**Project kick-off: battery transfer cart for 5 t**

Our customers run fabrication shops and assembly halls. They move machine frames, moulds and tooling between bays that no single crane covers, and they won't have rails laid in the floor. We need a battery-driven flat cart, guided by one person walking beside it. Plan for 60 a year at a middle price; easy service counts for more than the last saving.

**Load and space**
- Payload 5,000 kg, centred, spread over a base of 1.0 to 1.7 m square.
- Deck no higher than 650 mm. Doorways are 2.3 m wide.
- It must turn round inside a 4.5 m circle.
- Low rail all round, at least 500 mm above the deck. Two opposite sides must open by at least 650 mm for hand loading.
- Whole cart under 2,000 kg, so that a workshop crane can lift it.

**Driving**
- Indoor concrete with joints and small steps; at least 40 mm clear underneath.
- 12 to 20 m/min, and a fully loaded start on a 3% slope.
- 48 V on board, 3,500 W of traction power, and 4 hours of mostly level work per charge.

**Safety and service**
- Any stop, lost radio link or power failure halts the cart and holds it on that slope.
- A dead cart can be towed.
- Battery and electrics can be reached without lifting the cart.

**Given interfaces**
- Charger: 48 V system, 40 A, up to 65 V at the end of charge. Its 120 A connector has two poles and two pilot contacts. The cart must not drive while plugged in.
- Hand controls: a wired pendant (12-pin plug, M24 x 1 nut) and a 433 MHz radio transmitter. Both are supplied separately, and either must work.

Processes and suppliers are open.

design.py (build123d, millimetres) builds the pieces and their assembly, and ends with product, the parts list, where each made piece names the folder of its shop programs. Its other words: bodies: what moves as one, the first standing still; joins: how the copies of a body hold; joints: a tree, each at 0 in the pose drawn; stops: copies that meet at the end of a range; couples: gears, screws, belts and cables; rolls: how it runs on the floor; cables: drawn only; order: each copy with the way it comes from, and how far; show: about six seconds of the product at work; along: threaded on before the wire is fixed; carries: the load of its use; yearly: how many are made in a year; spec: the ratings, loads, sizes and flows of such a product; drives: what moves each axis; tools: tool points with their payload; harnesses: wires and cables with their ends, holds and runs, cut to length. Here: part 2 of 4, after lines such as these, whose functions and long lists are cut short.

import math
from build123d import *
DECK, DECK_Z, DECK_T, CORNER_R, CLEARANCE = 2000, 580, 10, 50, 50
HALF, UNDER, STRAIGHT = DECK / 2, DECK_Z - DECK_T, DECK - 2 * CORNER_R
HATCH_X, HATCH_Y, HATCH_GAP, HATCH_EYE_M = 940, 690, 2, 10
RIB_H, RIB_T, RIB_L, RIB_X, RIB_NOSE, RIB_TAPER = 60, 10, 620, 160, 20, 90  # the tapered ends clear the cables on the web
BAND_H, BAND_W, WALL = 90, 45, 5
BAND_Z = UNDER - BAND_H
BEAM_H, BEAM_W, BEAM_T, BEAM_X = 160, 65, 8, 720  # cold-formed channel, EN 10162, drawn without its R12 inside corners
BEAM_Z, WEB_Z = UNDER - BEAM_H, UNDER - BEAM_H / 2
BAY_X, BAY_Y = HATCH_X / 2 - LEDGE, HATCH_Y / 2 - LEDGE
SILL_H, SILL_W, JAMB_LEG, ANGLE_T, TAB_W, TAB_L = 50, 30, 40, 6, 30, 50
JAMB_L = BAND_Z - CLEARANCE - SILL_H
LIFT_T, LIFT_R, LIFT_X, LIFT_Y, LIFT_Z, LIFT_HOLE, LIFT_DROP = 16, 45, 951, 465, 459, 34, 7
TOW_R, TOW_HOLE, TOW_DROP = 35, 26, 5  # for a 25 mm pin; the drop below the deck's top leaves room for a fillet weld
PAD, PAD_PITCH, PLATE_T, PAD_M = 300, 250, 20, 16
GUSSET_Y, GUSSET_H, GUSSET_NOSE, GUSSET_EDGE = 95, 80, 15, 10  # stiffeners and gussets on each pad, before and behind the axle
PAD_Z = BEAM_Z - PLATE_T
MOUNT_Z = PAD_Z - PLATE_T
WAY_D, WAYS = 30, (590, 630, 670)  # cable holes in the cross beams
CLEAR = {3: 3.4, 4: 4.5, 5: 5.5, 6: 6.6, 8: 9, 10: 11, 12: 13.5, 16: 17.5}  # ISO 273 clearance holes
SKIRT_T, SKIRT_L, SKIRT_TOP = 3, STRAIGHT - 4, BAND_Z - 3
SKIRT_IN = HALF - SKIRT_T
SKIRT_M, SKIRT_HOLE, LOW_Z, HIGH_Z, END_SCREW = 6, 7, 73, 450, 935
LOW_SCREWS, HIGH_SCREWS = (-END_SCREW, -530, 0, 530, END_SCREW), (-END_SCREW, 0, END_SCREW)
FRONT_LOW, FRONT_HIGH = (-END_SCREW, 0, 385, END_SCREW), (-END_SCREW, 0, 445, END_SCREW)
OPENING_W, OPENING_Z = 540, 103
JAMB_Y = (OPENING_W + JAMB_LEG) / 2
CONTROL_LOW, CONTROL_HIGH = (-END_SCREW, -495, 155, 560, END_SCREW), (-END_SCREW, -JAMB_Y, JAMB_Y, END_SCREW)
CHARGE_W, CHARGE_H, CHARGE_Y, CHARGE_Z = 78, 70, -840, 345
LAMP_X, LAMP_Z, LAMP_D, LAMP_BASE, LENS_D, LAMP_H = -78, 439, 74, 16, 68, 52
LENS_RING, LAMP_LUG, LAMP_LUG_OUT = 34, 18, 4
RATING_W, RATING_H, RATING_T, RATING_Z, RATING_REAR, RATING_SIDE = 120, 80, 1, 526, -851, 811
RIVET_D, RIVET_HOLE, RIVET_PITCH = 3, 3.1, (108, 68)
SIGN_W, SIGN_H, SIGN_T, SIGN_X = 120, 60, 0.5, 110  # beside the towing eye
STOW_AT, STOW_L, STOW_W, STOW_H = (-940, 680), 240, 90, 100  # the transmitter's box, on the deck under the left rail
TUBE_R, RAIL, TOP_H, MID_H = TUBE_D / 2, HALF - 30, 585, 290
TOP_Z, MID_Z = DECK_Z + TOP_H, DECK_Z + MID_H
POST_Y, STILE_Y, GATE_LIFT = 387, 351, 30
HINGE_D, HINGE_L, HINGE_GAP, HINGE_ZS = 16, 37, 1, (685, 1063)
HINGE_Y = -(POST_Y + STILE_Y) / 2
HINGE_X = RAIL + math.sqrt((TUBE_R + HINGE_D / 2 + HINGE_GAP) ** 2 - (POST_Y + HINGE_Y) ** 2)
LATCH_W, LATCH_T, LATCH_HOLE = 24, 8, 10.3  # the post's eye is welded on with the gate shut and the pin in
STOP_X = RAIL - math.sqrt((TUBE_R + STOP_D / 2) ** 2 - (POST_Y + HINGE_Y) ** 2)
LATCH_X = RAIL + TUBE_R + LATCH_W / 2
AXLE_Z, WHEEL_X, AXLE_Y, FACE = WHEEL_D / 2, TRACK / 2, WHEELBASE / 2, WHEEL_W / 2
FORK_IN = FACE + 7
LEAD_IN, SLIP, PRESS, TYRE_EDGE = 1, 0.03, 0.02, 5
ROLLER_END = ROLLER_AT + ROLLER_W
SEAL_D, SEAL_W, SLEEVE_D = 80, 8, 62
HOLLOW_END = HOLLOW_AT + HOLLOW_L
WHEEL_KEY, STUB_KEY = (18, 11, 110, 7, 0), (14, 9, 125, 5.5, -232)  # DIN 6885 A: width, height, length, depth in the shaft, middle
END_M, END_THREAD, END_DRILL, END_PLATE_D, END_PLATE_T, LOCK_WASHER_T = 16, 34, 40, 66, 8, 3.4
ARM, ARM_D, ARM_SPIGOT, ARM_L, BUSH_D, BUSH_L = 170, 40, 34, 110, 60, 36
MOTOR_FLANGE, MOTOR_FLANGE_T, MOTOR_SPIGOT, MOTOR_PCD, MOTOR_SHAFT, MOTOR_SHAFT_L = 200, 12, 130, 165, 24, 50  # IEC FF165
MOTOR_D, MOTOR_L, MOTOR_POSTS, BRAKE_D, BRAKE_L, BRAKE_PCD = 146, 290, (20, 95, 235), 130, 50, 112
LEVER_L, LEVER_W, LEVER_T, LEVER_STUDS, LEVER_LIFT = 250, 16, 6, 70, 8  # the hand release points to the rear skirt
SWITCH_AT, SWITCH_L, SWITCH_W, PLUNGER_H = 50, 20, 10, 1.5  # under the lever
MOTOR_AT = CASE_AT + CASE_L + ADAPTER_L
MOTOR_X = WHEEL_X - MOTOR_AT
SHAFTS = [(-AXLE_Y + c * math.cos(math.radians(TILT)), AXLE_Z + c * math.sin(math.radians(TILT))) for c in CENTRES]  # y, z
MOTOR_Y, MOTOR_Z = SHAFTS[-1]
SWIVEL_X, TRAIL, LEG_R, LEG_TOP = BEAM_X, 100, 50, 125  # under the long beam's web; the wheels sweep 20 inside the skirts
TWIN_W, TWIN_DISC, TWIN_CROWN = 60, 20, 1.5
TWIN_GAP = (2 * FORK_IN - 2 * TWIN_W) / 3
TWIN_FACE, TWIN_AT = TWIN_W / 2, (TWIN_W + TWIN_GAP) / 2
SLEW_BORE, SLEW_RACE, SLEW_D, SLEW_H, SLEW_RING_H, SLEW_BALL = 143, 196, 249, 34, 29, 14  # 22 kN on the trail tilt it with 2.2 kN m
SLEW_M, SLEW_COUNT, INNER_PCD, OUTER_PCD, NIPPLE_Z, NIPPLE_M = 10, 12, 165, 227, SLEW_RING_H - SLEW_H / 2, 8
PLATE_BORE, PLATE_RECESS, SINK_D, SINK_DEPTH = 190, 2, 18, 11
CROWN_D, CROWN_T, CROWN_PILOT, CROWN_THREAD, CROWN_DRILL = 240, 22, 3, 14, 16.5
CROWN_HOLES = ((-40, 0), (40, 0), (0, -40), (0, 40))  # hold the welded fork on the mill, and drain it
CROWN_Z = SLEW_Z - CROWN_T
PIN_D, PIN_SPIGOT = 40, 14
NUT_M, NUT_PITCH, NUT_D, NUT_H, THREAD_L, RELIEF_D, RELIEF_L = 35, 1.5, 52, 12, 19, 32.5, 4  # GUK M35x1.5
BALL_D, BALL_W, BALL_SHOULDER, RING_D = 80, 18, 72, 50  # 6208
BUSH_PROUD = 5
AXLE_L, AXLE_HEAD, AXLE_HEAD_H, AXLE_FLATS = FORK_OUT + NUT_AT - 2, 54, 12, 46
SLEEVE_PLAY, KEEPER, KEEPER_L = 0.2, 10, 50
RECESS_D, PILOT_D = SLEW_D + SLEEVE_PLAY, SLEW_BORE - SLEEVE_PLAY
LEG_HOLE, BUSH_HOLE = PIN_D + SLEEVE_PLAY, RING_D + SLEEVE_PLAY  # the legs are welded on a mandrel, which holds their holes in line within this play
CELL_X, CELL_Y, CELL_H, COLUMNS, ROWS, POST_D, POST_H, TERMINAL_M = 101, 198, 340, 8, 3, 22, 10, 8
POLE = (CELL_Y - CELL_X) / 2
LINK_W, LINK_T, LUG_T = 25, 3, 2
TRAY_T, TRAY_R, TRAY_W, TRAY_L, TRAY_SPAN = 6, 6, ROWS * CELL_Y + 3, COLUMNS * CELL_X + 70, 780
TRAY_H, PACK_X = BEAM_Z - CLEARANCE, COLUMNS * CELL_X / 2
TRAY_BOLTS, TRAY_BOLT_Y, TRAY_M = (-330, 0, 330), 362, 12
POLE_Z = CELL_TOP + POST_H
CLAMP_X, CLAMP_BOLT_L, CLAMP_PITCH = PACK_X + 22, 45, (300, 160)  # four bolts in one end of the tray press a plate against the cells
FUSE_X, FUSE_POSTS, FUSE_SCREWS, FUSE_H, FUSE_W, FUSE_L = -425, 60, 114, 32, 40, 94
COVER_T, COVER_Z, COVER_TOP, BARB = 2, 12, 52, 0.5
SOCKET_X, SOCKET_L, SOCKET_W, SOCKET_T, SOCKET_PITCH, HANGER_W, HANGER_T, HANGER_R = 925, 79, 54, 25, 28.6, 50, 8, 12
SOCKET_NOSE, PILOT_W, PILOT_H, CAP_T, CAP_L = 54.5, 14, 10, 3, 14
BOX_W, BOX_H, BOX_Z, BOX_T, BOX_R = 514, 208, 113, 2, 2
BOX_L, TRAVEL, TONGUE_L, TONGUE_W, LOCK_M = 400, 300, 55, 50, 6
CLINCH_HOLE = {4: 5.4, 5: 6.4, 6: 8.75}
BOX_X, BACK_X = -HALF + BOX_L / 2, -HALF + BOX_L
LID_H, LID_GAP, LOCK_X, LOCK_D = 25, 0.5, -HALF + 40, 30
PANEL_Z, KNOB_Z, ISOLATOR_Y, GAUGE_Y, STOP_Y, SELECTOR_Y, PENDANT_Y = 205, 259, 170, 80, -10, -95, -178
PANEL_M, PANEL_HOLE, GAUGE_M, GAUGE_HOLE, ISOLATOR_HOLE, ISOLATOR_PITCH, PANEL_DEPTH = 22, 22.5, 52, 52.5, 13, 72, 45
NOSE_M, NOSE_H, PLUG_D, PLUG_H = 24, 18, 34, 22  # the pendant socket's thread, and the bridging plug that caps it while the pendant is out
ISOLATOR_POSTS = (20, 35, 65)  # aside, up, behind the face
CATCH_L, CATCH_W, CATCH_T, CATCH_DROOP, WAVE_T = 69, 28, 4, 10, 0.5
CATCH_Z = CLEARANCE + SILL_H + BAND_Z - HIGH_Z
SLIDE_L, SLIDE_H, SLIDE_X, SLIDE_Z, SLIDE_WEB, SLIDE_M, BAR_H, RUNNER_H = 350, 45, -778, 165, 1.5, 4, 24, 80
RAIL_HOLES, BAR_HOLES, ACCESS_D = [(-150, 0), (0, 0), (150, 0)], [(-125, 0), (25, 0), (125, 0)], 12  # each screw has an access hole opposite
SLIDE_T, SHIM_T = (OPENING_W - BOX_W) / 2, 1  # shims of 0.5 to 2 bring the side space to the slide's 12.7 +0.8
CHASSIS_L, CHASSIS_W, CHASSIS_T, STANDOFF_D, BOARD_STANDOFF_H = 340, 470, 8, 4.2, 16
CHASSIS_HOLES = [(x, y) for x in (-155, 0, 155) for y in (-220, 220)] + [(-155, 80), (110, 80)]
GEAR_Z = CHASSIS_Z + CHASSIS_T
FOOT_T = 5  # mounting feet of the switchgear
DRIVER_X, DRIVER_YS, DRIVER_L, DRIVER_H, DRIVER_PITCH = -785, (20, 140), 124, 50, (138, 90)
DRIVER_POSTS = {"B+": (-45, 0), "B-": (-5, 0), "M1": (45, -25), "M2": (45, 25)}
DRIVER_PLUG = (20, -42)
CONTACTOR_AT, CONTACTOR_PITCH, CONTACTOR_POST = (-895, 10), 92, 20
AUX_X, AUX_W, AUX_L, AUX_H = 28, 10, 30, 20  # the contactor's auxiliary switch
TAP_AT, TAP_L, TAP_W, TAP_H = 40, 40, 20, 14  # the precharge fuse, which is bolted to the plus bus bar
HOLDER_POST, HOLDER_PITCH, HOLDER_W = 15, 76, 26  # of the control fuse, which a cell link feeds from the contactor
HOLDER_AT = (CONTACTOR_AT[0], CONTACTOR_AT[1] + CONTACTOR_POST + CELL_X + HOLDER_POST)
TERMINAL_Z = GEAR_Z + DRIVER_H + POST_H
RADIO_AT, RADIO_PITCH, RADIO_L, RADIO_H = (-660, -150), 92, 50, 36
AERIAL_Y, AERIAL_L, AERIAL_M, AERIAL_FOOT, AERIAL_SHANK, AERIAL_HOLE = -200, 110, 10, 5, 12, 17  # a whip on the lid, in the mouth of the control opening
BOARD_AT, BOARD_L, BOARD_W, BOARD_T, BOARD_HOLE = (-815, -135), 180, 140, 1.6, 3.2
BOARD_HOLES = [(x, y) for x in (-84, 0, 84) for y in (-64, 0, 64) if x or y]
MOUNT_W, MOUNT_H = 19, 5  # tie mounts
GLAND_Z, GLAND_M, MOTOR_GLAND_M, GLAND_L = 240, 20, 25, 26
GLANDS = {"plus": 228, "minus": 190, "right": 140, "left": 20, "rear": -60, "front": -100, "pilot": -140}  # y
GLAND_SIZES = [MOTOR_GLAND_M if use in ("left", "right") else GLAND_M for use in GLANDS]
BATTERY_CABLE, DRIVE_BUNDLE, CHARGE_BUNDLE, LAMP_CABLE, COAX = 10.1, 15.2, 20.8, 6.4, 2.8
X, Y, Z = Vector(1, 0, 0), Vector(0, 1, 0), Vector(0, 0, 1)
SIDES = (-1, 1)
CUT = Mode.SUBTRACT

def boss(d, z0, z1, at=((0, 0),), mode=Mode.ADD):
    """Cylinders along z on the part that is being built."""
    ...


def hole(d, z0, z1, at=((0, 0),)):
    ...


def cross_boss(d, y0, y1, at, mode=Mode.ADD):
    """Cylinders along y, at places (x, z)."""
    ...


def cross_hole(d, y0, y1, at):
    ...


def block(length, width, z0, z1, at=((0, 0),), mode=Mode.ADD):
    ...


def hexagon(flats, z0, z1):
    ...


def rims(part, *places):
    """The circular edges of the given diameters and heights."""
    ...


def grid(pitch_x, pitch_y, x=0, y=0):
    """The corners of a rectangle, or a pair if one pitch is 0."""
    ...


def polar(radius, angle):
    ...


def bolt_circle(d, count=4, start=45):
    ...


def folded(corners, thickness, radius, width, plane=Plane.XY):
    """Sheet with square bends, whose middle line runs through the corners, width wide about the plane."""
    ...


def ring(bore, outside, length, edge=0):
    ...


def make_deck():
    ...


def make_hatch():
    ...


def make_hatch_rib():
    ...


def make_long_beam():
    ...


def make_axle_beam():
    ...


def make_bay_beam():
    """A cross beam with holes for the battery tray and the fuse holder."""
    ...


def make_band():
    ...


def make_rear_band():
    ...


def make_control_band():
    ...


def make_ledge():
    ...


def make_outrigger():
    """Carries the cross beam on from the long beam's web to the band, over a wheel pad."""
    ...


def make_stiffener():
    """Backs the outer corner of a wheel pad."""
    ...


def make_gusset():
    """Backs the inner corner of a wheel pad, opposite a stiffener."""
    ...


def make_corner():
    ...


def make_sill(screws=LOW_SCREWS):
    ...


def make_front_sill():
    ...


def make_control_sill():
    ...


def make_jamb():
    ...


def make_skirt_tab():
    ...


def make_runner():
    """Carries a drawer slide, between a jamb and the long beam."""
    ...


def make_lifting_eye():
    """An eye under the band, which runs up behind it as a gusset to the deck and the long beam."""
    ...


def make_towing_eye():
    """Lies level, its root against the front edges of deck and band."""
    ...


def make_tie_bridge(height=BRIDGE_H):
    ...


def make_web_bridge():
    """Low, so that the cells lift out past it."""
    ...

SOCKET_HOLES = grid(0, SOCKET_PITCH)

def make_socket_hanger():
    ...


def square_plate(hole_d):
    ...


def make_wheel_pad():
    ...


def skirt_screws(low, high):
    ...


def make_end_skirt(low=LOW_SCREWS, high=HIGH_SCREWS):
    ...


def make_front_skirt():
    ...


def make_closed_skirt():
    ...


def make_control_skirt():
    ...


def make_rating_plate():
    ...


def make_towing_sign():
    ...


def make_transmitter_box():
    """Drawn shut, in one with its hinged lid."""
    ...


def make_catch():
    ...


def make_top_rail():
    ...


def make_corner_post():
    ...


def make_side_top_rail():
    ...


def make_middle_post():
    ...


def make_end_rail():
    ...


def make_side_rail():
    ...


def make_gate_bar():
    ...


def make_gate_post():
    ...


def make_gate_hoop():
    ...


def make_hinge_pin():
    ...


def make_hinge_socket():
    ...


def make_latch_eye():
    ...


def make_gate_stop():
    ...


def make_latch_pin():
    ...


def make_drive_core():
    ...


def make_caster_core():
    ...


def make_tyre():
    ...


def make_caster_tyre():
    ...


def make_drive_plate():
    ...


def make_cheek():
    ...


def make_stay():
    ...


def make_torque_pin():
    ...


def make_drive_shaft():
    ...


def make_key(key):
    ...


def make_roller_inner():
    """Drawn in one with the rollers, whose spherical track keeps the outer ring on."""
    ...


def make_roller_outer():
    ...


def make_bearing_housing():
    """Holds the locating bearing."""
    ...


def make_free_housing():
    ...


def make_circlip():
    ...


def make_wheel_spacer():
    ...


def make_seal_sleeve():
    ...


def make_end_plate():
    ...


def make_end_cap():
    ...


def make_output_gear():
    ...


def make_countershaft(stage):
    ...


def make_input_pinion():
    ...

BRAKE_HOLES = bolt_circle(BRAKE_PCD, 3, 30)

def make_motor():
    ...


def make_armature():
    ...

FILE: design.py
def make_brake():
    with BuildPart() as part:
        boss(BRAKE_D, 0, BRAKE_L)
        chamfer(rims(part, (BRAKE_D, BRAKE_L)), 2)
        block(32, 20, BRAKE_L / 2 - 11, BRAKE_L / 2 + 11, [(0, BRAKE_D / 2)])  # socket of coil and release switch
        hole(100, 4.8, 15.2)
        hole(44, 0, BRAKE_L)
        hole(CLEAR[6], 0, BRAKE_L, BRAKE_HOLES)
    return part.part


def make_brake_disc():
    with BuildPart() as part:
        boss(96, 5, 15)
        boss(40, 2, 22)
        hole(MOTOR_SHAFT, 2, 22)
        block(8, 6.6, 2, 22, [(0, MOTOR_SHAFT / 2)], CUT)
    return part.part


def make_brake_lever():
    """Two studs draw the armature off the disc, for towing."""
    foot = BRAKE_L + LEVER_LIFT
    with BuildPart() as part:
        boss(8, BRAKE_L, foot, grid(0, LEVER_STUDS))
        with BuildSketch(Plane.XY.offset(foot)):
            SlotCenterToCenter(LEVER_STUDS, LEVER_W, rotation=90)
            with Locations((LEVER_L / 2, 0)):
                SlotOverall(LEVER_L, LEVER_W)
        extrude(amount=LEVER_T)
    return part.part


def make_release_switch():
    """Closed only while the lever lies at rest on its plunger. It comes wired to the brake's socket."""
    with BuildPart() as part:
        block(SWITCH_L, SWITCH_W, 0, LEVER_LIFT - PLUNGER_H)
        boss(3, LEVER_LIFT - PLUNGER_H, LEVER_LIFT)
    return part.part


# ================================================================ caster
INNER_HOLES, OUTER_HOLES = [bolt_circle(d, SLEW_COUNT, 180 / SLEW_COUNT) for d in (INNER_PCD, OUTER_PCD)]


def make_caster_plate():
    """Drawn with its underside up. The recess centres the slewing ring."""
    with BuildPart() as part:
        add(square_plate(CLEAR[PAD_M]))
        hole(PLATE_BORE, 0, PLATE_T)
        hole(RECESS_D, PLATE_T - PLATE_RECESS, PLATE_T)
        hole(CLEAR[SLEW_M], 0, PLATE_T, OUTER_HOLES)
        hole(SINK_D, 0, SINK_DEPTH, OUTER_HOLES)
    return part.part


def nut_thread(shoulder):
    """The relief and thread for a lock nut, on from a shoulder."""
    boss(RELIEF_D, shoulder, shoulder + RELIEF_L)
    boss(NUT_M, shoulder + RELIEF_L, shoulder + THREAD_L)


def ball_track(z, size, mode):
    """The balls, as a ring with one flank for each of their four contacts."""
    with BuildSketch(Plane.XZ) as section:
        with Locations((SLEW_RACE / 2, z)):
            RegularPolygon(size / 2, 4)
    revolve(section.sketch, Axis.Z, mode=mode)


def make_slewing_inner():
    """Drawn in one with the balls."""
    with BuildPart() as part:
        add(ring(SLEW_BORE, SLEW_RACE, SLEW_RING_H, LEAD_IN))
        ball_track(SLEW_H / 2, SLEW_BALL, Mode.ADD)
        hole(CLEAR[SLEW_M], 0, SLEW_RING_H, INNER_HOLES)
    return part.part


def make_slewing_outer():
    with BuildPart() as part:
        add(ring(SLEW_RACE + 2 * SLIP, SLEW_D, SLEW_RING_H, LEAD_IN / 2))
        ball_track(NIPPLE_Z, SLEW_BALL + 2 * SLIP, CUT)
        hole(SLEW_M, 0, SLEW_RING_H, OUTER_HOLES)
        cross_hole(NIPPLE_M, SLEW_D / 2 - 12, SLEW_D / 2, [(0, NIPPLE_Z)])
        cross_hole(3, 0, SLEW_D / 2, [(0, NIPPLE_Z)])  # leads the grease to the balls, between the two seals
    return part.part


def make_crown():
    with BuildPart() as part:
        boss(CROWN_D, 0, CROWN_T)
        boss(PILOT_D, CROWN_T, CROWN_T + CROWN_PILOT)
        hole(CLEAR[6], 0, CROWN_T + CROWN_PILOT, CROWN_HOLES)
        hole(SLEW_M, CROWN_T - CROWN_THREAD, CROWN_T, INNER_HOLES)
        hole(SLEW_M - 1.5, CROWN_T - CROWN_DRILL, CROWN_T, INNER_HOLES)
    return part.part


def make_fork_leg(bore=LEG_HOLE):
    """An eye round the axle, with flanks that run up from it as tangents to the crown."""
    rear, front = Vector(TRAIL - LEG_TOP / 2, CROWN_Z - AXLE_Z), Vector(TRAIL + LEG_TOP / 2, CROWN_Z - AXLE_Z)
    touch = [polar(LEG_R, math.degrees(math.atan2(p.Y, p.X) + way * math.acos(LEG_R / p.length))) for p, way in ((rear, 1), (front, -1))]
    with BuildPart() as part:
        with BuildSketch():
            with BuildLine():
                Polyline(touch[1], front, rear, touch[0])
                ThreePointArc(touch[0], (0, -LEG_R), touch[1])
            make_face()
        extrude(amount=PLATE_T)
        hole(bore, 0, PLATE_T)
    return part.part


def make_bush_leg():
    return make_fork_leg(BUSH_HOLE)


def make_caster_axle():
    with BuildPart() as part:
        boss(AXLE_HEAD, -AXLE_HEAD_H, 0)
        boss(PIN_D - SLIP, 0, AXLE_L)
        nut_thread(AXLE_L)
        chamfer(rims(part, (AXLE_HEAD, -AXLE_HEAD_H), (PIN_D - SLIP, AXLE_L), (NUT_M, AXLE_L + THREAD_L)), LEAD_IN)
        block(AXLE_HEAD, AXLE_HEAD, -AXLE_HEAD_H, 0, grid(0, AXLE_FLATS + AXLE_HEAD), CUT)
    return part.part


def make_axle_keeper():
    """Lies against a flat of the axle's head."""
    with BuildPart() as part:
        block(KEEPER_L, KEEPER, 0, KEEPER)
    return part.part


HUB_SPACER = (PIN_D + SLEEVE_PLAY, RING_D, TWIN_W - 2 * BALL_W, LEAD_IN / 2)
FORK_SPACER = (PIN_D + SLEEVE_PLAY, RING_D, TWIN_GAP, LEAD_IN / 2)  # on the head's side and between the wheels
AXLE_BUSH = (PIN_D + 2 * SLIP, RING_D, TWIN_GAP + PLATE_T + BUSH_PROUD, LEAD_IN / 2)


def make_hub_spacer():
    return ring(*HUB_SPACER)


def make_fork_spacer():
    return ring(*FORK_SPACER)


def make_axle_bush():
    return ring(*AXLE_BUSH)


def make_lock_nut():
    with BuildPart() as part:
        add(ring(NUT_M, NUT_D, NUT_H))
        with PolarLocations(NUT_D / 2, 4):
            Box(4, 5, 2 * NUT_H, mode=CUT)
    return part.part


def make_grease_nipple():
    with BuildPart() as part:
        boss(NIPPLE_M, -8, 0)
        hexagon(9, 0, 4)
        boss(6.5, 4, 11)
        fillet(rims(part, (6.5, 11)), 2)
    return part.part


# ================================================================ battery
TRAY_LINE = [(side * y, z) for side in SIDES for y, z in
             (((TRAY_W + TRAY_T) / 2, TRAY_T / 2), ((TRAY_W + TRAY_T) / 2, TRAY_H - TRAY_T / 2), (TRAY_SPAN / 2, TRAY_H - TRAY_T / 2))[::side]]
CLAMP_HOLES = grid(*CLAMP_PITCH, y=CELL_H / 2)


def make_tray():
    with BuildPart() as part:
        folded(TRAY_LINE, TRAY_T, TRAY_R, TRAY_L, Plane.XZ)
        hole(CLEAR[TRAY_M], TRAY_H - TRAY_T, TRAY_H, [(side * TRAY_BOLT_Y, y) for side in SIDES for y in TRAY_BOLTS])
    return part.part


def make_pressure_plate(width=TRAY_W - 4):
    """Ends under the cells' lids, well clear of poles and links."""
    height = CELL_H - 2 * POST_H
    with BuildPart() as part:
        block(width, height, 0, TRAY_T, [(0, height / 2)])
        chamfer(part.edges().filter_by(Axis.Z).group_by(Axis.Y)[0], 2 * TRAY_R)  # clears the tray's bends, and drains it
    return part.part


def make_tray_end():
    with BuildPart() as part:
        add(make_pressure_plate(TRAY_W))
        hole(CLEAR[TRAY_M], 0, TRAY_T, CLAMP_HOLES)
    return part.part


def terminal_posts(top, places):
    boss(POST_D, top - POST_H, top, places)
    hole(TERMINAL_M, top - 18, top, places)


def make_cell():
    with BuildPart() as part:
        block(CELL_X, CELL_Y, 0, CELL_H)
        chamfer(part.edges().filter_by(Axis.X).group_by(Axis.Z)[0], TRAY_R)
        terminal_posts(CELL_H + POST_H, grid(0, 2 * POLE))
        boss(30, CELL_H, CELL_H + 8)  # valve
    return part.part


def copper_link(pitch):
    with BuildPart() as part:
        with BuildSketch():
            SlotCenterToCenter(pitch, LINK_W)
        extrude(amount=LINK_T)
        hole(CLEAR[TERMINAL_M], 0, LINK_T, grid(pitch, 0))
    return part.part


def make_cell_link():
    return copper_link(CELL_X)


def make_bus_bar():
    return copper_link(DRIVER_YS[1] - DRIVER_YS[0])


def make_pole_bolt():
    """Its moulded head covers the bare face of the link."""
    with BuildPart() as part:
        boss(TERMINAL_M, -16, 0)
        boss(20, 0, 4)
        hexagon(16, 4, 12)
    return part.part


def make_fuse():
    with BuildPart() as part:
        block(FUSE_W, FUSE_SCREWS + 16, 0, FOOT_T)
        block(FUSE_W, FUSE_L, FOOT_T, FUSE_H - POST_H)
        block(FUSE_W / 2 + 1, 2, COVER_Z, COVER_Z + 3, grid(0, FUSE_L), CUT)  # for the cover's barbs
        block(22, 30, FUSE_H - POST_H, FUSE_H + POST_H)  # the sealed cartridge
        terminal_posts(FUSE_H, grid(0, FUSE_POSTS))
        hole(CLEAR[5], 0, FOOT_T, grid(0, FUSE_SCREWS))
    return part.part


def make_fuse_cover():
    with BuildPart() as part:
        block(FUSE_W + 2 * COVER_T, FUSE_L + 2 * COVER_T, COVER_Z, COVER_TOP)
        block(FUSE_W, FUSE_L, COVER_Z, COVER_TOP - COVER_T, mode=CUT)
        block(3 * COVER_T, 16, COVER_Z, COVER_TOP - 2 * COVER_T, grid(FUSE_W, FUSE_POSTS)[1:], CUT)  # for the three cables
        with BuildSketch(Plane.YZ):
            for side in SIDES:
                Polygon(*[(side * FUSE_L / 2, COVER_Z), (side * FUSE_L / 2, COVER_Z + 3), (side * (FUSE_L / 2 - BARB), COVER_Z + 3)][::side], align=None)
        extrude(amount=FUSE_W / 4, both=True)
    return part.part


def socket_body(length, x, grow=0, mode=Mode.ADD):
    """The housing of the two poles, with that of the pilot contacts on it."""
    block(length, SOCKET_W + 2 * grow, -grow, SOCKET_T + grow, [(x, 0)], mode)
    block(length, PILOT_W + 2 * grow, SOCKET_T / 2, SOCKET_T + PILOT_H + grow, [(x, 0)], mode)


def make_charge_socket():
    with BuildPart() as part:
        socket_body(SOCKET_L, SOCKET_NOSE - SOCKET_L / 2)
        block(44, 10, 4, SOCKET_T - 4, grid(0, 25, x=SOCKET_NOSE), CUT)  # too narrow for a finger
        block(30, 4, SOCKET_T + 3, SOCKET_T + 7, grid(0, 6, x=SOCKET_NOSE), CUT)
        hole(CLEAR[6], 0, SOCKET_T, SOCKET_HOLES)
    return part.part


def make_socket_cap():
    """Rubber, stretched over the socket's nose."""
    with BuildPart() as part:
        socket_body(CAP_L + CAP_T, SOCKET_NOSE + (CAP_T - CAP_L) / 2, CAP_T)
        socket_body(CAP_L, SOCKET_NOSE - CAP_L / 2, -0.2, CUT)
        block(CAP_L, 2 * CAP_L, SOCKET_T / 2, SOCKET_T / 2 + CAP_T, [(SOCKET_NOSE + CAP_T + CAP_L / 2, 0)])  # pull tab
    return part.part


# ================================================================ control box
BOX_IN = BOX_W - 2 * BOX_T
SHELL_LINE = [(side * (BOX_W - BOX_T) / 2, z) for side in SIDES for z in (BOX_T / 2, BOX_H)[::side]]
FRONT_LINE = [(BOX_T, BOX_T / 2), (BOX_H - BOX_T / 2, BOX_T / 2), (BOX_H - BOX_T / 2, TONGUE_L)]
FRONT_HOLES = [(PANEL_HOLE, y, PANEL_Z) for y in (STOP_Y, SELECTOR_Y, PENDANT_Y)] + [
    (GAUGE_HOLE, GAUGE_Y, PANEL_Z), (ISOLATOR_HOLE, ISOLATOR_Y, PANEL_Z), (CLEAR[8], STOP_Y, KNOB_Z),
    *[(CLEAR[5], y, z) for y, z in grid(ISOLATOR_PITCH, 0, ISOLATOR_Y, PANEL_Z)]]  # diameter, y, z
TONGUES = ((0, CLINCH_HOLE[LOCK_M]), (AERIAL_Y, AERIAL_M + 0.3))  # y, hole
LID_L, LID_W = BOX_L + 2 * (LID_GAP + BOX_R), BOX_W + 2 * (LID_GAP + BOX_R)  # inside


def make_box_shell():
    with BuildPart() as part:
        folded(SHELL_LINE, BOX_T, BOX_R, BOX_L, Plane.YZ)
        hole(CLINCH_HOLE[5], 0, BOX_T, CHASSIS_HOLES)
        cross_hole(CLINCH_HOLE[SLIDE_M], -BOX_W / 2, BOX_W / 2, [(SLIDE_X + x - BOX_X, SLIDE_Z - BOX_Z) for x, _ in BAR_HOLES])
    return part.part


def box_wall(part):
    block(BOX_IN, BOX_H - BOX_T, 0, BOX_T, [(0, (BOX_H + BOX_T) / 2)])
    fillet(part.edges().filter_by(Axis.Z).group_by(Axis.Y)[0], BOX_R)


def make_box_front():
    """Lies on its face. One folded tongue takes the lid's lock, the other the aerial."""
    with BuildPart() as part:
        box_wall(part)
        for y, d in TONGUES:
            block(TONGUE_W + 2 * BOX_T, 6 * BOX_T, 0, BOX_T, [(y, BOX_H)], CUT)
            folded(FRONT_LINE, BOX_T, BOX_R, TONGUE_W, Plane.YZ.offset(y))
            cross_hole(d, BOX_H - BOX_T, BOX_H, [(y, LOCK_X + HALF)])
        for d, y, z in FRONT_HOLES:
            hole(d, 0, BOX_T, [(y, z - BOX_Z)])
    return part.part


def make_box_back():
    with BuildPart() as part:
        box_wall(part)
        for m, y in zip(GLAND_SIZES, GLANDS.values()):
            hole(m + 0.5, 0, BOX_T, [(y, GLAND_Z - BOX_Z)])
    return part.part


def lid_line(inside):
    return [(side * (inside + BOX_T) / 2, z) for side in SIDES for z in (BOX_T / 2, LID_H)[::side]]


def make_box_lid():
    """Drawn upside down."""
    with BuildPart() as part:
        folded(lid_line(LID_L), BOX_T, BOX_R, LID_W - 2 * BOX_R, Plane.XZ)
        folded(lid_line(LID_W), BOX_T, BOX_R, LID_L - 2 * BOX_R, Plane.YZ)
        hole(CLEAR[LOCK_M], 0, BOX_T, [(LOCK_X - BOX_X, 0)])
        hole(AERIAL_HOLE, 0, BOX_T, [(LOCK_X - BOX_X, -AERIAL_Y)])
    return part.part


GEAR_SCREWS = [*[p for y in DRIVER_YS for p in grid(*DRIVER_PITCH, DRIVER_X, y)], *grid(0, CONTACTOR_PITCH, *CONTACTOR_AT),
               *grid(0, RADIO_PITCH, *RADIO_AT), *grid(0, HOLDER_PITCH, *HOLDER_AT)]
BOARD_SCREWS = [(BOARD_AT[0] + x, BOARD_AT[1] + y) for x, y in BOARD_HOLES]


def make_chassis():
    with BuildPart() as part:
        with BuildSketch():
            RectangleRounded(CHASSIS_L, CHASSIS_W, 5)
        extrude(amount=CHASSIS_T)
        hole(CLEAR[5], 0, CHASSIS_T, CHASSIS_HOLES)
        hole(5, 0, CHASSIS_T, [(x - BOX_X, y) for x, y in GEAR_SCREWS])
        hole(STANDOFF_D, 0, CHASSIS_T, [(x - BOX_X, y) for x, y in BOARD_SCREWS])
    return part.part


def make_relay_board():
    with BuildPart() as part:
        block(BOARD_L, BOARD_W, 0, BOARD_T)
        hole(BOARD_HOLE, 0, BOARD_T, BOARD_HOLES)
    return part.part


def make_slide_shim():
    with BuildPart() as part:
        block(SLIDE_L, SLIDE_H, 0, SHIM_T)
        hole(CLEAR[SLIDE_M], 0, SHIM_T, RAIL_HOLES)
        hole(ACCESS_D, 0, SHIM_T, BAR_HOLES)
    return part.part


def make_slide_rail():
    """The fixed member, drawn in one with the middle member and the balls. Its two slots end the travel."""
    with BuildPart() as part:
        block(SLIDE_L, SLIDE_H, 0, SLIDE_T - 2)
        block(SLIDE_L, BAR_H + 0.1, SLIDE_WEB, SLIDE_T, mode=CUT)
        block(TRAVEL + 10, BAR_H + 7, 4.9, 9.1, [(15, 0)], CUT)
        hole(CLEAR[SLIDE_M], 0, SLIDE_WEB, RAIL_HOLES)
        hole(ACCESS_D, 0, SLIDE_WEB, BAR_HOLES)
    return part.part


def make_slide_bar():
    with BuildPart() as part:
        block(SLIDE_L, BAR_H, 5, SLIDE_T)
        block(10, BAR_H + 6, 5, 9, [(15 + TRAVEL / 2, 0)])
        block(SLIDE_L, BAR_H - 2 * SLIDE_WEB, 5, SLIDE_T - SLIDE_WEB, mode=CUT)
        hole(CLEAR[SLIDE_M], 5, SLIDE_T, BAR_HOLES)
        hole(ACCESS_D, 5, SLIDE_T, RAIL_HOLES)
    return part.part


def make_controller():
    with BuildPart() as part:
        block(150, 110, 0, FOOT_T)
        with BuildSketch(Plane.XY.offset(FOOT_T)):
            RectangleRounded(DRIVER_L, 104, 8)
        extrude(amount=DRIVER_H - FOOT_T)
        terminal_posts(DRIVER_H + POST_H, DRIVER_POSTS.values())
        hole(CLEAR[5], 0, FOOT_T, grid(*DRIVER_PITCH))
    return part.part


def make_contactor():
    with BuildPart() as part:
        block(30, CONTACTOR_PITCH + 14, 0, FOOT_T)
        block(46, 74, FOOT_T, DRIVER_H)
        block(AUX_W, AUX_L, DRIVER_H - AUX_H, DRIVER_H, [(AUX_X, 0)])
        terminal_posts(DRIVER_H + POST_H, grid(0, 2 * CONTACTOR_POST))
        hole(CLEAR[5], 0, FOOT_T, grid(0, CONTACTOR_PITCH))
    return part.part


def make_control_fuse():
    with BuildPart() as part:
        block(HOLDER_W, HOLDER_PITCH + 14, 0, FOOT_T)
        block(HOLDER_W, HOLDER_PITCH - 16, FOOT_T, DRIVER_H)
        block(6, 19, DRIVER_H, DRIVER_H + POST_H, [(0, HOLDER_POST)])  # the blade fuse
        terminal_posts(DRIVER_H + POST_H, [(0, -HOLDER_POST)])
        hole(CLEAR[5], 0, FOOT_T, grid(0, HOLDER_PITCH))
    return part.part


def make_precharge_fuse():
    with BuildPart() as part:
        boss(TAP_W, 0, LUG_T)
        block(TAP_W, TAP_AT, 0, LUG_T, [(0, -TAP_AT / 2)])
        block(TAP_W, TAP_L, 0, TAP_H, [(0, -TAP_AT)])
        block(6, 19, TAP_H, TAP_H + POST_H, [(0, -TAP_AT)])  # the blade fuse
        hole(CLEAR[TERMINAL_M], 0, LUG_T)
    return part.part


def make_radio_receiver():
    with BuildPart() as part:
        block(30, RADIO_PITCH + 14, 0, FOOT_T)
        block(RADIO_L, 76, 0, RADIO_H)
        hole(CLEAR[5], 0, FOOT_T, grid(0, RADIO_PITCH))
    return part.part


def make_aerial_socket():
    with BuildPart() as part:
        boss(AERIAL_M, -AERIAL_SHANK, 0)
        hexagon(12, 0, AERIAL_FOOT)
        hole(6, AERIAL_FOOT - 10, AERIAL_FOOT)
    return part.part


def make_aerial():
    with BuildPart() as part:
        boss(6, -8, 0)
        boss(10, 0, 20)
        boss(3, 20, AERIAL_L)
        fillet(rims(part, (10, 20), (3, AERIAL_L)), 1.2)
    return part.part


def make_isolator():
    aside, up, behind = ISOLATOR_POSTS
    with BuildPart() as part:
        block(86, 2 * (up - POST_H), -BOX_T, -behind - 17)
        boss(12, -BOX_T, 16)
        boss(8, 16, 28)
        cross_boss(POST_D, up - POST_H, up, grid(2 * aside, 0, y=-behind))
        cross_hole(TERMINAL_M, up - 18, up, grid(2 * aside, 0, y=-behind))
        hole(5, -BOX_T, -12, grid(ISOLATOR_PITCH, 0))
    return part.part


def make_isolator_knob():
    with BuildPart() as part:
        boss(24, 16, 26)
        boss(57, 26, 42)
        fillet(rims(part, (57, 42)), 8)
        hole(8, 16, 30)
    return part.part


def make_gauge():
    with BuildPart() as part:
        boss(GAUGE_M, -PANEL_DEPTH, 0)
        boss(60, 0, 6)
        fillet(rims(part, (60, 6)), 3)
        hole(46, 4, 6)
        block(32, 8, 3, 4, [(0, 4)], CUT)  # bar display
    return part.part


def panel_barrel():
    boss(PANEL_M, -PANEL_DEPTH, 0)
    boss(30, 0, 8)


def make_stop_button():
    with BuildPart() as part:
        panel_barrel()
        boss(20, 8, 18)
        boss(40, 18, 32)
        fillet(rims(part, (40, 32)), 6)
    return part.part


def make_selector():
    with BuildPart() as part:
        panel_barrel()
        chamfer(rims(part, (30, 8)), 2)
    return part.part


def make_selector_knob():
    with BuildPart() as part:
        boss(23, 8, 11)
        with BuildSketch(Plane.XY.offset(11)):
            SlotOverall(23, 7, rotation=45)
        extrude(amount=12)
    return part.part


PENDANT_PINS = [*bolt_circle(13, 9, 0), *bolt_circle(5, 3, 60)]


def make_pendant_socket():
    with BuildPart() as part:
        panel_barrel()
        boss(NOSE_M, 8, NOSE_H)
        hole(19, 15, NOSE_H)
        hole(1.5, 6, 15, PENDANT_PINS)
    return part.part


def make_bridging_plug():
    """Its two pairs of pins stand in for the pendant's stop contacts"""
    with BuildPart() as part:
        boss(PLUG_D, 9, PLUG_H)
        chamfer(rims(part, (PLUG_D, PLUG_H)), 2)
        hole(PLUG_D / 2, PLUG_H - 2, PLUG_H)
        hole(NOSE_M, 9, NOSE_H)
        boss(1.5, 10, NOSE_H, PENDANT_PINS[2:6])
    return part.part


def make_star_knob():
    with BuildPart() as part:
        boss(8, -16, 0)
        boss(18, 0, 14)
        with BuildSketch(Plane.XY.offset(14)) as star:
            Circle(20)
            with PolarLocations(22, 6, 15):
                Circle(7, mode=CUT)
            fillet(star.vertices().filter_by(lambda v: abs(math.hypot(v.X, v.Y) - 20) < 0.01 and abs(v.Y) > 0.01), 2)
        extrude(amount=12)
    return part.part


def make_lid_lock():
    with BuildPart() as part:
        boss(LOCK_M, -12, 0)
        boss(LOCK_D, 0, 6)
        chamfer(rims(part, (LOCK_D, 6)), 2)
        block(2, 10, 2, 6, mode=CUT)
    return part.part


def make_clinch_nut(m):
    d, height = {4: (7.9, 2), 5: (8.7, 2), 6: (11.1, 4)}[m]
    with BuildPart() as part:
        boss(CLINCH_HOLE[m], -0.9, 0)
        boss(d, 0, height)
        hole(m, -0.9, height)
    return part.part


def make_lamp_base():
    with BuildPart() as part:
        boss(LAMP_D, 0, LAMP_BASE)
        boss(PANEL_M, -20, 0)
        fillet(rims(part, (LAMP_D, LAMP_BASE)), 2)
        boss(LAMP_LUG, 0, LAMP_BASE / 2, [(0, (LAMP_D - LAMP_LUG) / 2 + LAMP_LUG_OUT)])
    return part.part


def make_lamp_lens():
    with BuildPart() as part:
        boss(LENS_D, LAMP_BASE, LAMP_H)
        fillet(rims(part, (LENS_D, LAMP_H)), 14)
        with Locations((0, 0, LAMP_H)):
            Torus(LENS_RING / 2, 1.5, mode=CUT)
    return part.part


def make_gland(m, cable):
    """Drawn with its seal closed on the cable."""
    with BuildPart() as part:
        boss(m, -10, 0)
        hexagon(m + 4, 0, 5)
        boss(m + 4, 5, GLAND_L)
        fillet(rims(part, (m + 4, GLAND_L)), 4)
        hole(cable + 0.1, -10, GLAND_L)
    return part.part


def make_grommet():
    with BuildPart() as part:
        boss(WAY_D, 0, BEAM_T)
        boss(WAY_D + 5, -2, 0)
        boss(WAY_D + 5, BEAM_T, BEAM_T + 2)
        hole(WAY_D - 4, -2, BEAM_T + 2)
    return part.part


def make_tie_mount():
    with BuildPart() as part:
        block(MOUNT_W, MOUNT_W, 0, 1.5)
        block(5, 10, 1.5, MOUNT_H)
        block(5, 5, 1.5, MOUNT_H - 1.5, mode=CUT)
    return part.part


# ================================================================ fasteners
FLATS = {6: 10, 8: 13, 12: 18, 16: 24}


def make_hex_bolt(d, length):
    with BuildPart() as part:
        boss(d, -length, 0)
        hexagon(FLATS[d], 0, {8: 5.3, 12: 7.5, 16: 10}[d])
    return part.part


def make_cap_screw(d, length):
    head, key = {6: (10, 5), 10: (16, 8), 16: (24, 14)}[d]
    with BuildPart() as part:
        boss(d, -length, 0)
        boss(head, 0, d)
        with BuildSketch(Plane.XY.offset(d)):
            RegularPolygon(key / 2, 6, major_radius=False)
        extrude(amount=-d / 2, mode=CUT)
    return part.part


def make_pan_screw(d, length):
    head, height = {3: (5.6, 2.4), 5: (9.5, 3.7), 6: (12, 4.6)}[d]
    with BuildPart() as part:
        boss(d, -length, 0)
        boss(head, 0, height)
        fillet(rims(part, (head, height)), height / 2)
        block(d, d / 5, height / 2, height, mode=CUT)
        block(d / 5, d, height / 2, height, mode=CUT)
    return part.part


def make_button_screw(length):
    with BuildPart() as part:
        boss(SLIDE_M, -length, 0)
        boss(7.6, 0, 2.2)
        fillet(rims(part, (7.6, 2.2)), 1.9)
        with BuildSketch(Plane.XY.offset(2.2)):
            RegularPolygon(1.25, 6, major_radius=False)
        extrude(amount=-1.3, mode=CUT)
    return part.part


def make_nut(d, flats, height):
    with BuildPart() as part:
        hexagon(flats, 0, height)
        hole(d, 0, height)
    return part.part


def make_rivet():
    grip = RATING_T + WALL
    with BuildPart() as part:
        boss(RIVET_D, -grip, 0)
        boss(5.2, 0, 1.8)
        boss(5.2, -grip - 1.8, -grip)
        fillet(rims(part, (5.2, 1.8), (5.2, -grip - 1.8)), 1.6)
    return part.part


def make_eye_bolt():
    """DIN 580 M10."""
    with BuildPart() as part:
        boss(HATCH_EYE_M, -17, 0)
        boss(25, 0, 8)
        with Locations((0, 0, 23)):
            Torus(17.5, 5, rotation=(90, 0, 0))
    return part.part


# ================================================================ places
def place(origin, z=Z, x=None):
    """A piece's origin, and the ways that its z and x axes point."""
    return Location(Plane(tuple(origin), x_dir=x or (Y if abs(z.X) > 0.5 else X), z_dir=z))


REAR, RIGHT, FRONT, LEFT = FACES = [Rot(0, 0, 90 * k) for k in range(4)]
ENDS = (REAR, FRONT)
QUARTERS = [(i, j) for j in SIDES for i in SIDES]  # rear left, rear right, front left, front right
PADS = [(i * (SWIVEL_X if j > 0 else WHEEL_X), j * AXLE_Y) for i, j in QUARTERS]


def on_face(face, across, height, out=0):
    """On one of the body's four faces, as seen from outside."""
    return face * place((across, -HALF - out, height), -Y)

def on_hinge(side, height, tube_y):
    """On a gate's axis, x toward the post or the stile."""
    return place((side * HINGE_X, HINGE_Y, height), Z, Vector(side * (RAIL - HINGE_X), -tube_y - HINGE_Y))


def on_axle(side, outboard, way=1):
    """On a drive axle, z outboard (way = 1) or inboard, x up."""
    return place((side * (WHEEL_X + outboard), -AXLE_Y, AXLE_Z), side * way * X, Z)


def in_gearing(side, shaft, inboard):
    """On one of the reducer's four shafts, z inboard, y up."""
    return place((side * (WHEEL_X - inboard), *SHAFTS[shaft]), -side * X, -side * Y)


def on_swivel(side, height, way=1):
    return place((side * SWIVEL_X, AXLE_Y, height), way * Z)


def on_caster_axle(side, across):
    return place((side * SWIVEL_X + across, AXLE_Y - TRAIL, AXLE_Z), X)


def on_panel(y, z=PANEL_Z, out=0):
    return on_face(LEFT, -y, z, out)


def mount_way(use):
    """The way that the wires pass a tie mount."""
    return X if use == "aerial" else Y


# The cells in series, from the plus pole: x, y, and the way along y in which the string runs through the cell.
CELLS = [((column - (COLUMNS - 1) / 2) * CELL_X, (-1) ** column * (row - 1) * CELL_Y, (-1) ** column) for column in range(COLUMNS) for row in range(ROWS)]
POLES = [Vector(x, y + end * way * POLE, POLE_Z) for x, y, way in CELLS for end in SIDES]
FUSE_OUT, FUSE_IN = [Vector(FUSE_X, FUSE_H - BAY_Y, WEB_Z + side * FUSE_POSTS / 2) for side in SIDES]
ISOLATOR_OUT, ISOLATOR_IN = [Vector(ISOLATOR_POSTS[2] - HALF, ISOLATOR_Y + side * ISOLATOR_POSTS[0], PANEL_Z + ISOLATOR_POSTS[1]) for side in SIDES]
CONTACTOR_OUT, CONTACTOR_IN = [Vector(x, y, TERMINAL_Z) for x, y in grid(0, 2 * CONTACTOR_POST, *CONTACTOR_AT)]
HOLDER_IN = CONTACTOR_IN + Y * CELL_X
LINKS = [*zip(POLES[1::2], POLES[2::2]), (CONTACTOR_IN, HOLDER_IN)]
DRIVER_TERMINALS = [{name: Vector(DRIVER_X + x, y0 + y, TERMINAL_Z + LINK_T * name.startswith("B")) for name, (x, y) in DRIVER_POSTS.items()} for y0 in DRIVER_YS]
PLUS_END, MINUS_END = DRIVER_TERMINALS[1]["B+"], DRIVER_TERMINALS[0]["B-"]  # of the bus bars: they take the precharge fuse and the board's return
MOTOR_TERMINALS = [[Vector(side * (MOTOR_X - MOTOR_POSTS[2]), MOTOR_Y + j * MOTOR_POSTS[0], MOTOR_Z + MOTOR_POSTS[1]) for j in SIDES] for side in SIDES]
AXLE_WEB = AXLE_Y - BEAM_T / 2
GROMMETS = [(-WAYS[0], -BAY_Y), (-WAYS[1], -BAY_Y), (-WAYS[2], -BAY_Y), (WAYS[0], -BAY_Y), (-WAYS[2], -AXLE_WEB), (WAYS[0], -AXLE_WEB),
            (-WAYS[2], BAY_Y), (-WAYS[2], AXLE_WEB)]
# Tie bridges under the deck: x, y, and the way that the cables pass; and x of those on the web behind the battery.
BRIDGES = {**{f"loop {k}": (-x, -240, Y) for k, x in enumerate(WAYS, 1)}, "battery": (-555, -170, Y), "motors 1": (-430, -470, X), "motors 2": (-70, -470, X),
           "rear 1": (-WAYS[2], -540, Y), "rear 2": (-520, -820, X), "rear 3": (-300, -860, X),
           "front 1": (-WAYS[2], 240, Y), "front 2": (-WAYS[2], 540, Y), "front 3": (-440, 820, X), "front 4": (-145, 860, X),
           **{f"pilot {k}": (x, -910, X) for k, x in enumerate((-20, 260, 540), 1)},
           **{f"charge {k}": (WAYS[0], y, Y) for k, y in enumerate((-250, -510, -785), 1)}}
WEB_BRIDGES = [k * CELL_X for k in (-3, -1, 1, 3)]
MOUNTS = {"gauge": Vector(-935, 0, GEAR_Z), "supply": Vector(-957, 30, GEAR_Z), "aerial": Vector(-880, -220, GEAR_Z),
          "left release": Vector(-690, -40, GEAR_Z), "right release": Vector(-665, 40, GEAR_Z),
          "controller": Vector(DRIVER_X + DRIVER_PLUG[0], 40, GEAR_Z + DRIVER_H)}
SCREWED = [(REAR, LOW_SCREWS, HIGH_SCREWS), (RIGHT, LOW_SCREWS, HIGH_SCREWS), (FRONT, FRONT_LOW, FRONT_HIGH), (LEFT, CONTROL_LOW, CONTROL_HIGH)]
TABS = [(k, x) for k, (_, _, high) in enumerate(SCREWED) for x in high if abs(x) != JAMB_Y]  # face, place
RATINGS = [(REAR, RATING_REAR), (LEFT, RATING_SIDE)]

if __name__ == "__main__":
    long_beam, axle_beam, bay_beam, band, ledge, sill = make_long_beam(), make_axle_beam(), make_bay_beam(), make_band(), make_ledge(), make_sill()
    outrigger, corner, jamb, skirt_tab, runner = make_outrigger(), make_corner(), make_jamb(), make_skirt_tab(), make_runner()
    stiffener, gusset = make_stiffener(), make_gusset()
    lifting_eye, tie_bridge, web_bridge, wheel_pad, hatch_rib = make_lifting_eye(), make_tie_bridge(), make_web_bridge(), make_wheel_pad(), make_hatch_rib()
    rating_plate, rivet, lamp_base, lamp_lens = make_rating_plate(), make_rivet(), make_lamp_base(), make_lamp_lens()
    top_rail, corner_post, middle_post, end_rail, side_rail = make_top_rail(), make_corner_post(), make_middle_post(), make_end_rail(), make_side_rail()
    side_top_rail, gate_post, gate_hoop, gate_bar = make_side_top_rail(), make_gate_post(), make_gate_hoop(), make_gate_bar()
    hinge_pin, hinge_socket, latch_eye, latch_pin, gate_stop = make_hinge_pin(), make_hinge_socket(), make_latch_eye(), make_latch_pin(), make_gate_stop()
    drive_core, caster_core, tyre, drive_plate, cheek, stay = make_drive_core(), make_caster_core(), make_tyre(), make_drive_plate(), make_cheek(), make_stay()
    torque_pin, drive_shaft, housing, end_plate, end_cap = make_torque_pin(), make_drive_shaft(), make_bearing_housing(), make_end_plate(), make_end_cap()
    wheel_key, stub_key, wheel_spacer, seal_sleeve = make_key(WHEEL_KEY), make_key(STUB_KEY), make_wheel_spacer(), make_seal_sleeve()
    roller_inner, roller_outer, free_housing, circlip = make_roller_inner(), make_roller_outer(), make_free_housing(), make_circlip()
    shaft_seal, torque_bush, release_switch = ring(SLEEVE_D, SEAL_D, SEAL_W), ring(ARM_D - 1, BUSH_D, BUSH_L), make_release_switch()
    output_gear, slow_shaft, fast_shaft, input_pinion = make_output_gear(), make_countershaft(0), make_countershaft(1), make_input_pinion()
    motor, armature, brake, brake_disc, brake_lever = make_motor(), make_armature(), make_brake(), make_brake_disc(), make_brake_lever()
    caster_plate, crown, fork_leg, caster_axle, caster_tyre = make_caster_plate(), make_crown(), make_fork_leg(), make_caster_axle(), make_caster_tyre()
    hub_spacer, fork_spacer, lock_nut, grease_nipple = make_hub_spacer(), make_fork_spacer(), make_lock_nut(), make_grease_nipple()
    slewing_inner, slewing_outer, crown_screw, ring_screw = make_slewing_inner(), make_slewing_outer(), make_cap_screw(SLEW_M, 40), make_cap_screw(SLEW_M, 25)
    bush_leg, axle_bush = make_bush_leg(), make_axle_bush()
    ball_inner, ball_outer, axle_keeper = ring(PIN_D, 60, BALL_W, 1), ring(60.06, BALL_D, BALL_W, 1), make_axle_keeper()
    tray_end, cell, cell_link, bus_bar, pole_bolt = make_tray_end(), make_cell(), make_cell_link(), make_bus_bar(), make_pole_bolt()
    slide_rail, slide_bar, controller, grommet, tie_mount = make_slide_rail(), make_slide_bar(), make_controller(), make_grommet(), make_tie_mount()
    battery_gland, motor_gland, lamp_gland = make_gland(GLAND_M, BATTERY_CABLE), make_gland(MOTOR_GLAND_M, DRIVE_BUNDLE), make_gland(GLAND_M, LAMP_CABLE)
    slide_shim, slide_nut, chassis_nut, board_standoff = make_slide_shim(), make_clinch_nut(SLIDE_M), make_clinch_nut(5), ring(3, STANDOFF_D, BOARD_STANDOFF_H)
    bolt_m16, bolt_m12, clamp_bolt, terminal_bolt = make_hex_bolt(16, 40), make_hex_bolt(12, 35), make_hex_bolt(12, CLAMP_BOLT_L), make_hex_bolt(8, 16)
    housing_screw, motor_screw, brake_screw, socket_screw = make_cap_screw(16, 35), make_cap_screw(10, 30), make_cap_screw(6, 60), make_cap_screw(6, 35)
    skirt_screw, screw_m5, screw_m3 = make_pan_screw(6, 10), make_pan_screw(5, 10), make_pan_screw(3, 6)
    foot_screw, chassis_screw, runner_screw, slide_screw = make_pan_screw(5, 12), make_pan_screw(5, 16), make_button_screw(8), make_button_screw(6)
    clamp_nut, tray_nut, panel_nut = make_nut(12, 18, 10.8), make_nut(12, 18, 14.4), make_nut(PANEL_M, 27, 5)
    gland_nuts = {m: make_nut(m, m + 4, 5) for m in (GLAND_M, MOTOR_GLAND_M)}
    washer_m12, lock_washer = ring(13, 24, 2.5), ring(17, 25.4, LOCK_WASHER_T)

    band_place = place((0, -HALF, BAND_Z + BAND_H / 2), X, -Z)
    sill_place = place((0, -SKIRT_IN, CLEARANCE), -X, Z)
    socket_place = place((SOCKET_X, CHARGE_Y + SOCKET_T / 2, CHARGE_Z), -Y)
    lock_place = Location((LOCK_X, 0, BOX_Z + BOX_H + BOX_T))
    aerial_place = Location((LOCK_X, AERIAL_Y, BOX_Z + BOX_H))
    slide_places = [place((SLIDE_X, j * OPENING_W / 2, SLIDE_Z), -j * Y) for j in SIDES]
    gland_places = [place((BACK_X, y, GLAND_Z), X) for y in GLANDS.values()]
    shaft_ends = [on_axle(i, way * end, way) for i in SIDES for way, end in zip(SIDES, (HOLLOW_END, ROLLER_END))]
    lever_places = [in_gearing(i, 3, MOTOR_AT + MOTOR_L) * Rot(0, 0, 180 * (i < 0)) for i in SIDES]
    pad_ribs = [(i, j * AXLE_Y + k * GUSSET_Y) for i, j in QUARTERS for k in SIDES]
    pad_bolts = [p for pad in PADS for p in grid(PAD_PITCH, PAD_PITCH, *pad)]
    twins = [on_caster_axle(i, k * TWIN_AT) for i in SIDES for k in SIDES]
    tray_bolts = [(x, j * TRAY_BOLT_Y) for j in SIDES for x in TRAY_BOLTS]
    box_terminals = [ISOLATOR_IN, ISOLATOR_OUT, CONTACTOR_IN + Z * LINK_T, CONTACTOR_OUT, *DRIVER_TERMINALS[0].values(), *DRIVER_TERMINALS[1].values()]

    assembly = Compound(children=[
        Location((0, 0, UNDER)) * make_deck(),  # Deck-1
        Location((0, 0, UNDER)) * make_hatch(),  # Hatch-1
        *[place((i * RIB_X - RIB_T / 2, 0, UNDER), X) * hatch_rib for i in SIDES],  # Hatch rib
        Location((0, 0, DECK_Z), (0, 0, 20)) * make_eye_bolt(),  # Eye bolt-1
        *[face * place((0, -BEAM_X, WEB_Z), X, Z) * long_beam for face in (LEFT, RIGHT)],  # Long beam
        *[face * place((0, -BAY_Y, WEB_Z), X, Z) * bay_beam for face in ENDS],  # Bay beam
        *[face * place((0, -AXLE_WEB, WEB_Z), X, Z) * axle_beam for face in ENDS],  # Axle beam
        *[face * place((0, -BAY_X, UNDER), -X, -Z) * ledge for face in (LEFT, RIGHT)],  # Ledge
        *[place((i * BEAM_X, j * AXLE_Y + i * BEAM_T / 2, BEAM_Z), -i * Y, i * X) * outrigger for i, j in QUARTERS],  # Outrigger
        *[place((i * BEAM_X, y + i * BEAM_T / 2, BEAM_Z), -i * Y, i * X) * stiffener for i, y in pad_ribs],  # Stiffener
        *[place((i * BEAM_X, y - i * BEAM_T / 2, BEAM_Z), i * Y, -i * X) * gusset for i, y in pad_ribs],  # Gusset
        REAR * band_place * make_rear_band(),  # Rear band-1
        *[face * band_place * band for face in (RIGHT, FRONT)],  # Band
        LEFT * band_place * make_control_band(),  # Control band-1
        *[face * Location((STRAIGHT / 2, -STRAIGHT / 2, CLEARANCE), (0, 0, -90)) * corner for face in FACES],  # Corner
        *[face * sill_place * sill for face in (REAR, RIGHT)],  # Sill
        FRONT * sill_place * make_front_sill(),  # Front sill-1
        LEFT * sill_place * make_control_sill(),  # Control sill-1
        *[place((-SKIRT_IN, j * OPENING_W / 2, BAND_Z - JAMB_L / 2), -j * Z, j * Y) * jamb for j in SIDES],  # Jamb
        *[place((SLIDE_X, (j * (OPENING_W + 2 * SHIM_T + WALL) + WALL) / 2, SLIDE_Z), -Y) * runner for j in SIDES],  # Runner
        *[on_face(FACES[k], x, HIGH_Z, -SKIRT_T - ANGLE_T) * skirt_tab for k, x in TABS],  # Skirt tab
        *[place((i * LIFT_X, j * LIFT_Y + i * LIFT_T / 2, LIFT_Z), -i * Y, i * X) * lifting_eye for i, j in QUARTERS],  # Lifting eye
        Location((0, HALF, DECK_Z - TOW_DROP - LIFT_T)) * make_towing_eye(),  # Towing eye-1
        *[Location((x, y, PAD_Z)) * wheel_pad for x, y in PADS],  # Wheel pad
        *[place((x, y, UNDER), Z.cross(along), along) * tie_bridge for x, y, along in BRIDGES.values()],  # Tie bridge
        *[Location((x, -BAY_Y, WEB_Z)) * web_bridge for x in WEB_BRIDGES],  # Web bridge
        socket_place * Pos(0, 0, -HANGER_T) * make_socket_hanger(),  # Socket hanger-1

        on_face(REAR, 0, 0, -SKIRT_T) * make_end_skirt(),  # End skirt-1
        on_face(FRONT, 0, 0, -SKIRT_T) * make_front_skirt(),  # Front skirt-1
        on_face(RIGHT, 0, 0, -SKIRT_T) * make_closed_skirt(),  # Closed skirt-1
        on_face(LEFT, 0, 0, -SKIRT_T) * make_control_skirt(),  # Control skirt-1
        *[on_face(face, x, z) * skirt_screw for face, low, high in SCREWED for x, z in skirt_screws(low, high)],  # Skirt screw
        *[on_face(face, x, RATING_Z) * rating_plate for face, x in RATINGS],  # Rating plate
        *[on_face(face, *p, RATING_T) * rivet for face, x in RATINGS for p in grid(*RIVET_PITCH, x, RATING_Z)],  # Rivet
        *[on_face(face, LAMP_X, LAMP_Z) * lamp_base for face in ENDS],  # Lamp base
        *[on_face(face, LAMP_X, LAMP_Z) * lamp_lens for face in ENDS],  # Lamp lens
        *[on_face(face, LAMP_X, LAMP_Z, -SKIRT_T) * Rot(180, 0, 0) * panel_nut for face in ENDS],  # Panel nut
        on_face(LEFT, JAMB_Y, CATCH_Z) * ring(6.4, 12, WAVE_T),  # Wave washer-1
        on_face(LEFT, JAMB_Y, CATCH_Z, WAVE_T) * Rot(0, 0, CATCH_DROOP) * make_catch(),  # Catch-1
        on_face(LEFT, JAMB_Y, CATCH_Z, WAVE_T + CATCH_T) * make_pan_screw(6, 16),  # Catch screw-1
        on_face(FRONT, SIGN_X, BAND_Z + BAND_H / 2) * make_towing_sign(),  # Towing sign-1
        Location((*STOW_AT, DECK_Z)) * make_transmitter_box(),  # Transmitter box-1

        *[face * Location((0, -RAIL, TOP_Z)) * top_rail for face in ENDS],  # Top rail
        *[face * place((0, -RAIL, TOP_Z), X, -Z) * middle_post for face in ENDS],  # Middle post
        *[place((i * RAIL, j * RAIL, TOP_Z), j * Y if i == j else i * X, -Z) * corner_post for i, j in QUARTERS],  # Corner post
        *[place((i * RAIL, j * RAIL, MID_Z), i * j * Z, -i * X) * end_rail for i, j in QUARTERS],  # End rail
        *[place((i * RAIL, j * RAIL, MID_Z), -i * j * Z, -j * Y) * side_rail for i, j in QUARTERS],  # Side rail
        *[place((i * RAIL, j * RAIL, TOP_Z), i * X if i == j else Z, -j * Y) * side_top_rail for i, j in QUARTERS],  # Side top rail
        *[place((i * RAIL, j * POST_Y, TOP_Z), j * X, -j * Y) * gate_post for i, j in QUARTERS],  # Gate post
        *[place((i * RAIL, 0, DECK_Z), X) * gate_hoop for i in SIDES],  # Gate hoop
        *[place((i * RAIL, -STILE_Y, MID_Z), Z, Y) * gate_bar for i in SIDES],  # Gate bar
        *[on_hinge(i, z, POST_Y) * hinge_pin for i in SIDES for z in HINGE_ZS],  # Hinge pin
        *[on_hinge(i, z, STILE_Y) * hinge_socket for i in SIDES for z in HINGE_ZS],  # Hinge socket
        *[place((i * LATCH_X, y - LATCH_T / 2, MID_Z), Y, i * X) * latch_eye for y in (STILE_Y, POST_Y) for i in SIDES],  # Latch eye
        *[place((i * LATCH_X, POST_Y + LATCH_T / 2, MID_Z), Y) * latch_pin for i in SIDES],  # Latch pin
        *[Location((i * STOP_X, -HINGE_Y, MID_Z)) * gate_stop for i in SIDES],  # Gate stop

        *[Location((i * WHEEL_X, -AXLE_Y, MOUNT_Z)) * drive_plate for i in SIDES],  # Drive plate
        *[on_axle(i, way * FORK_IN, way) * Rot(0, 0, -90) * cheek for i in SIDES for way in SIDES],  # Cheek
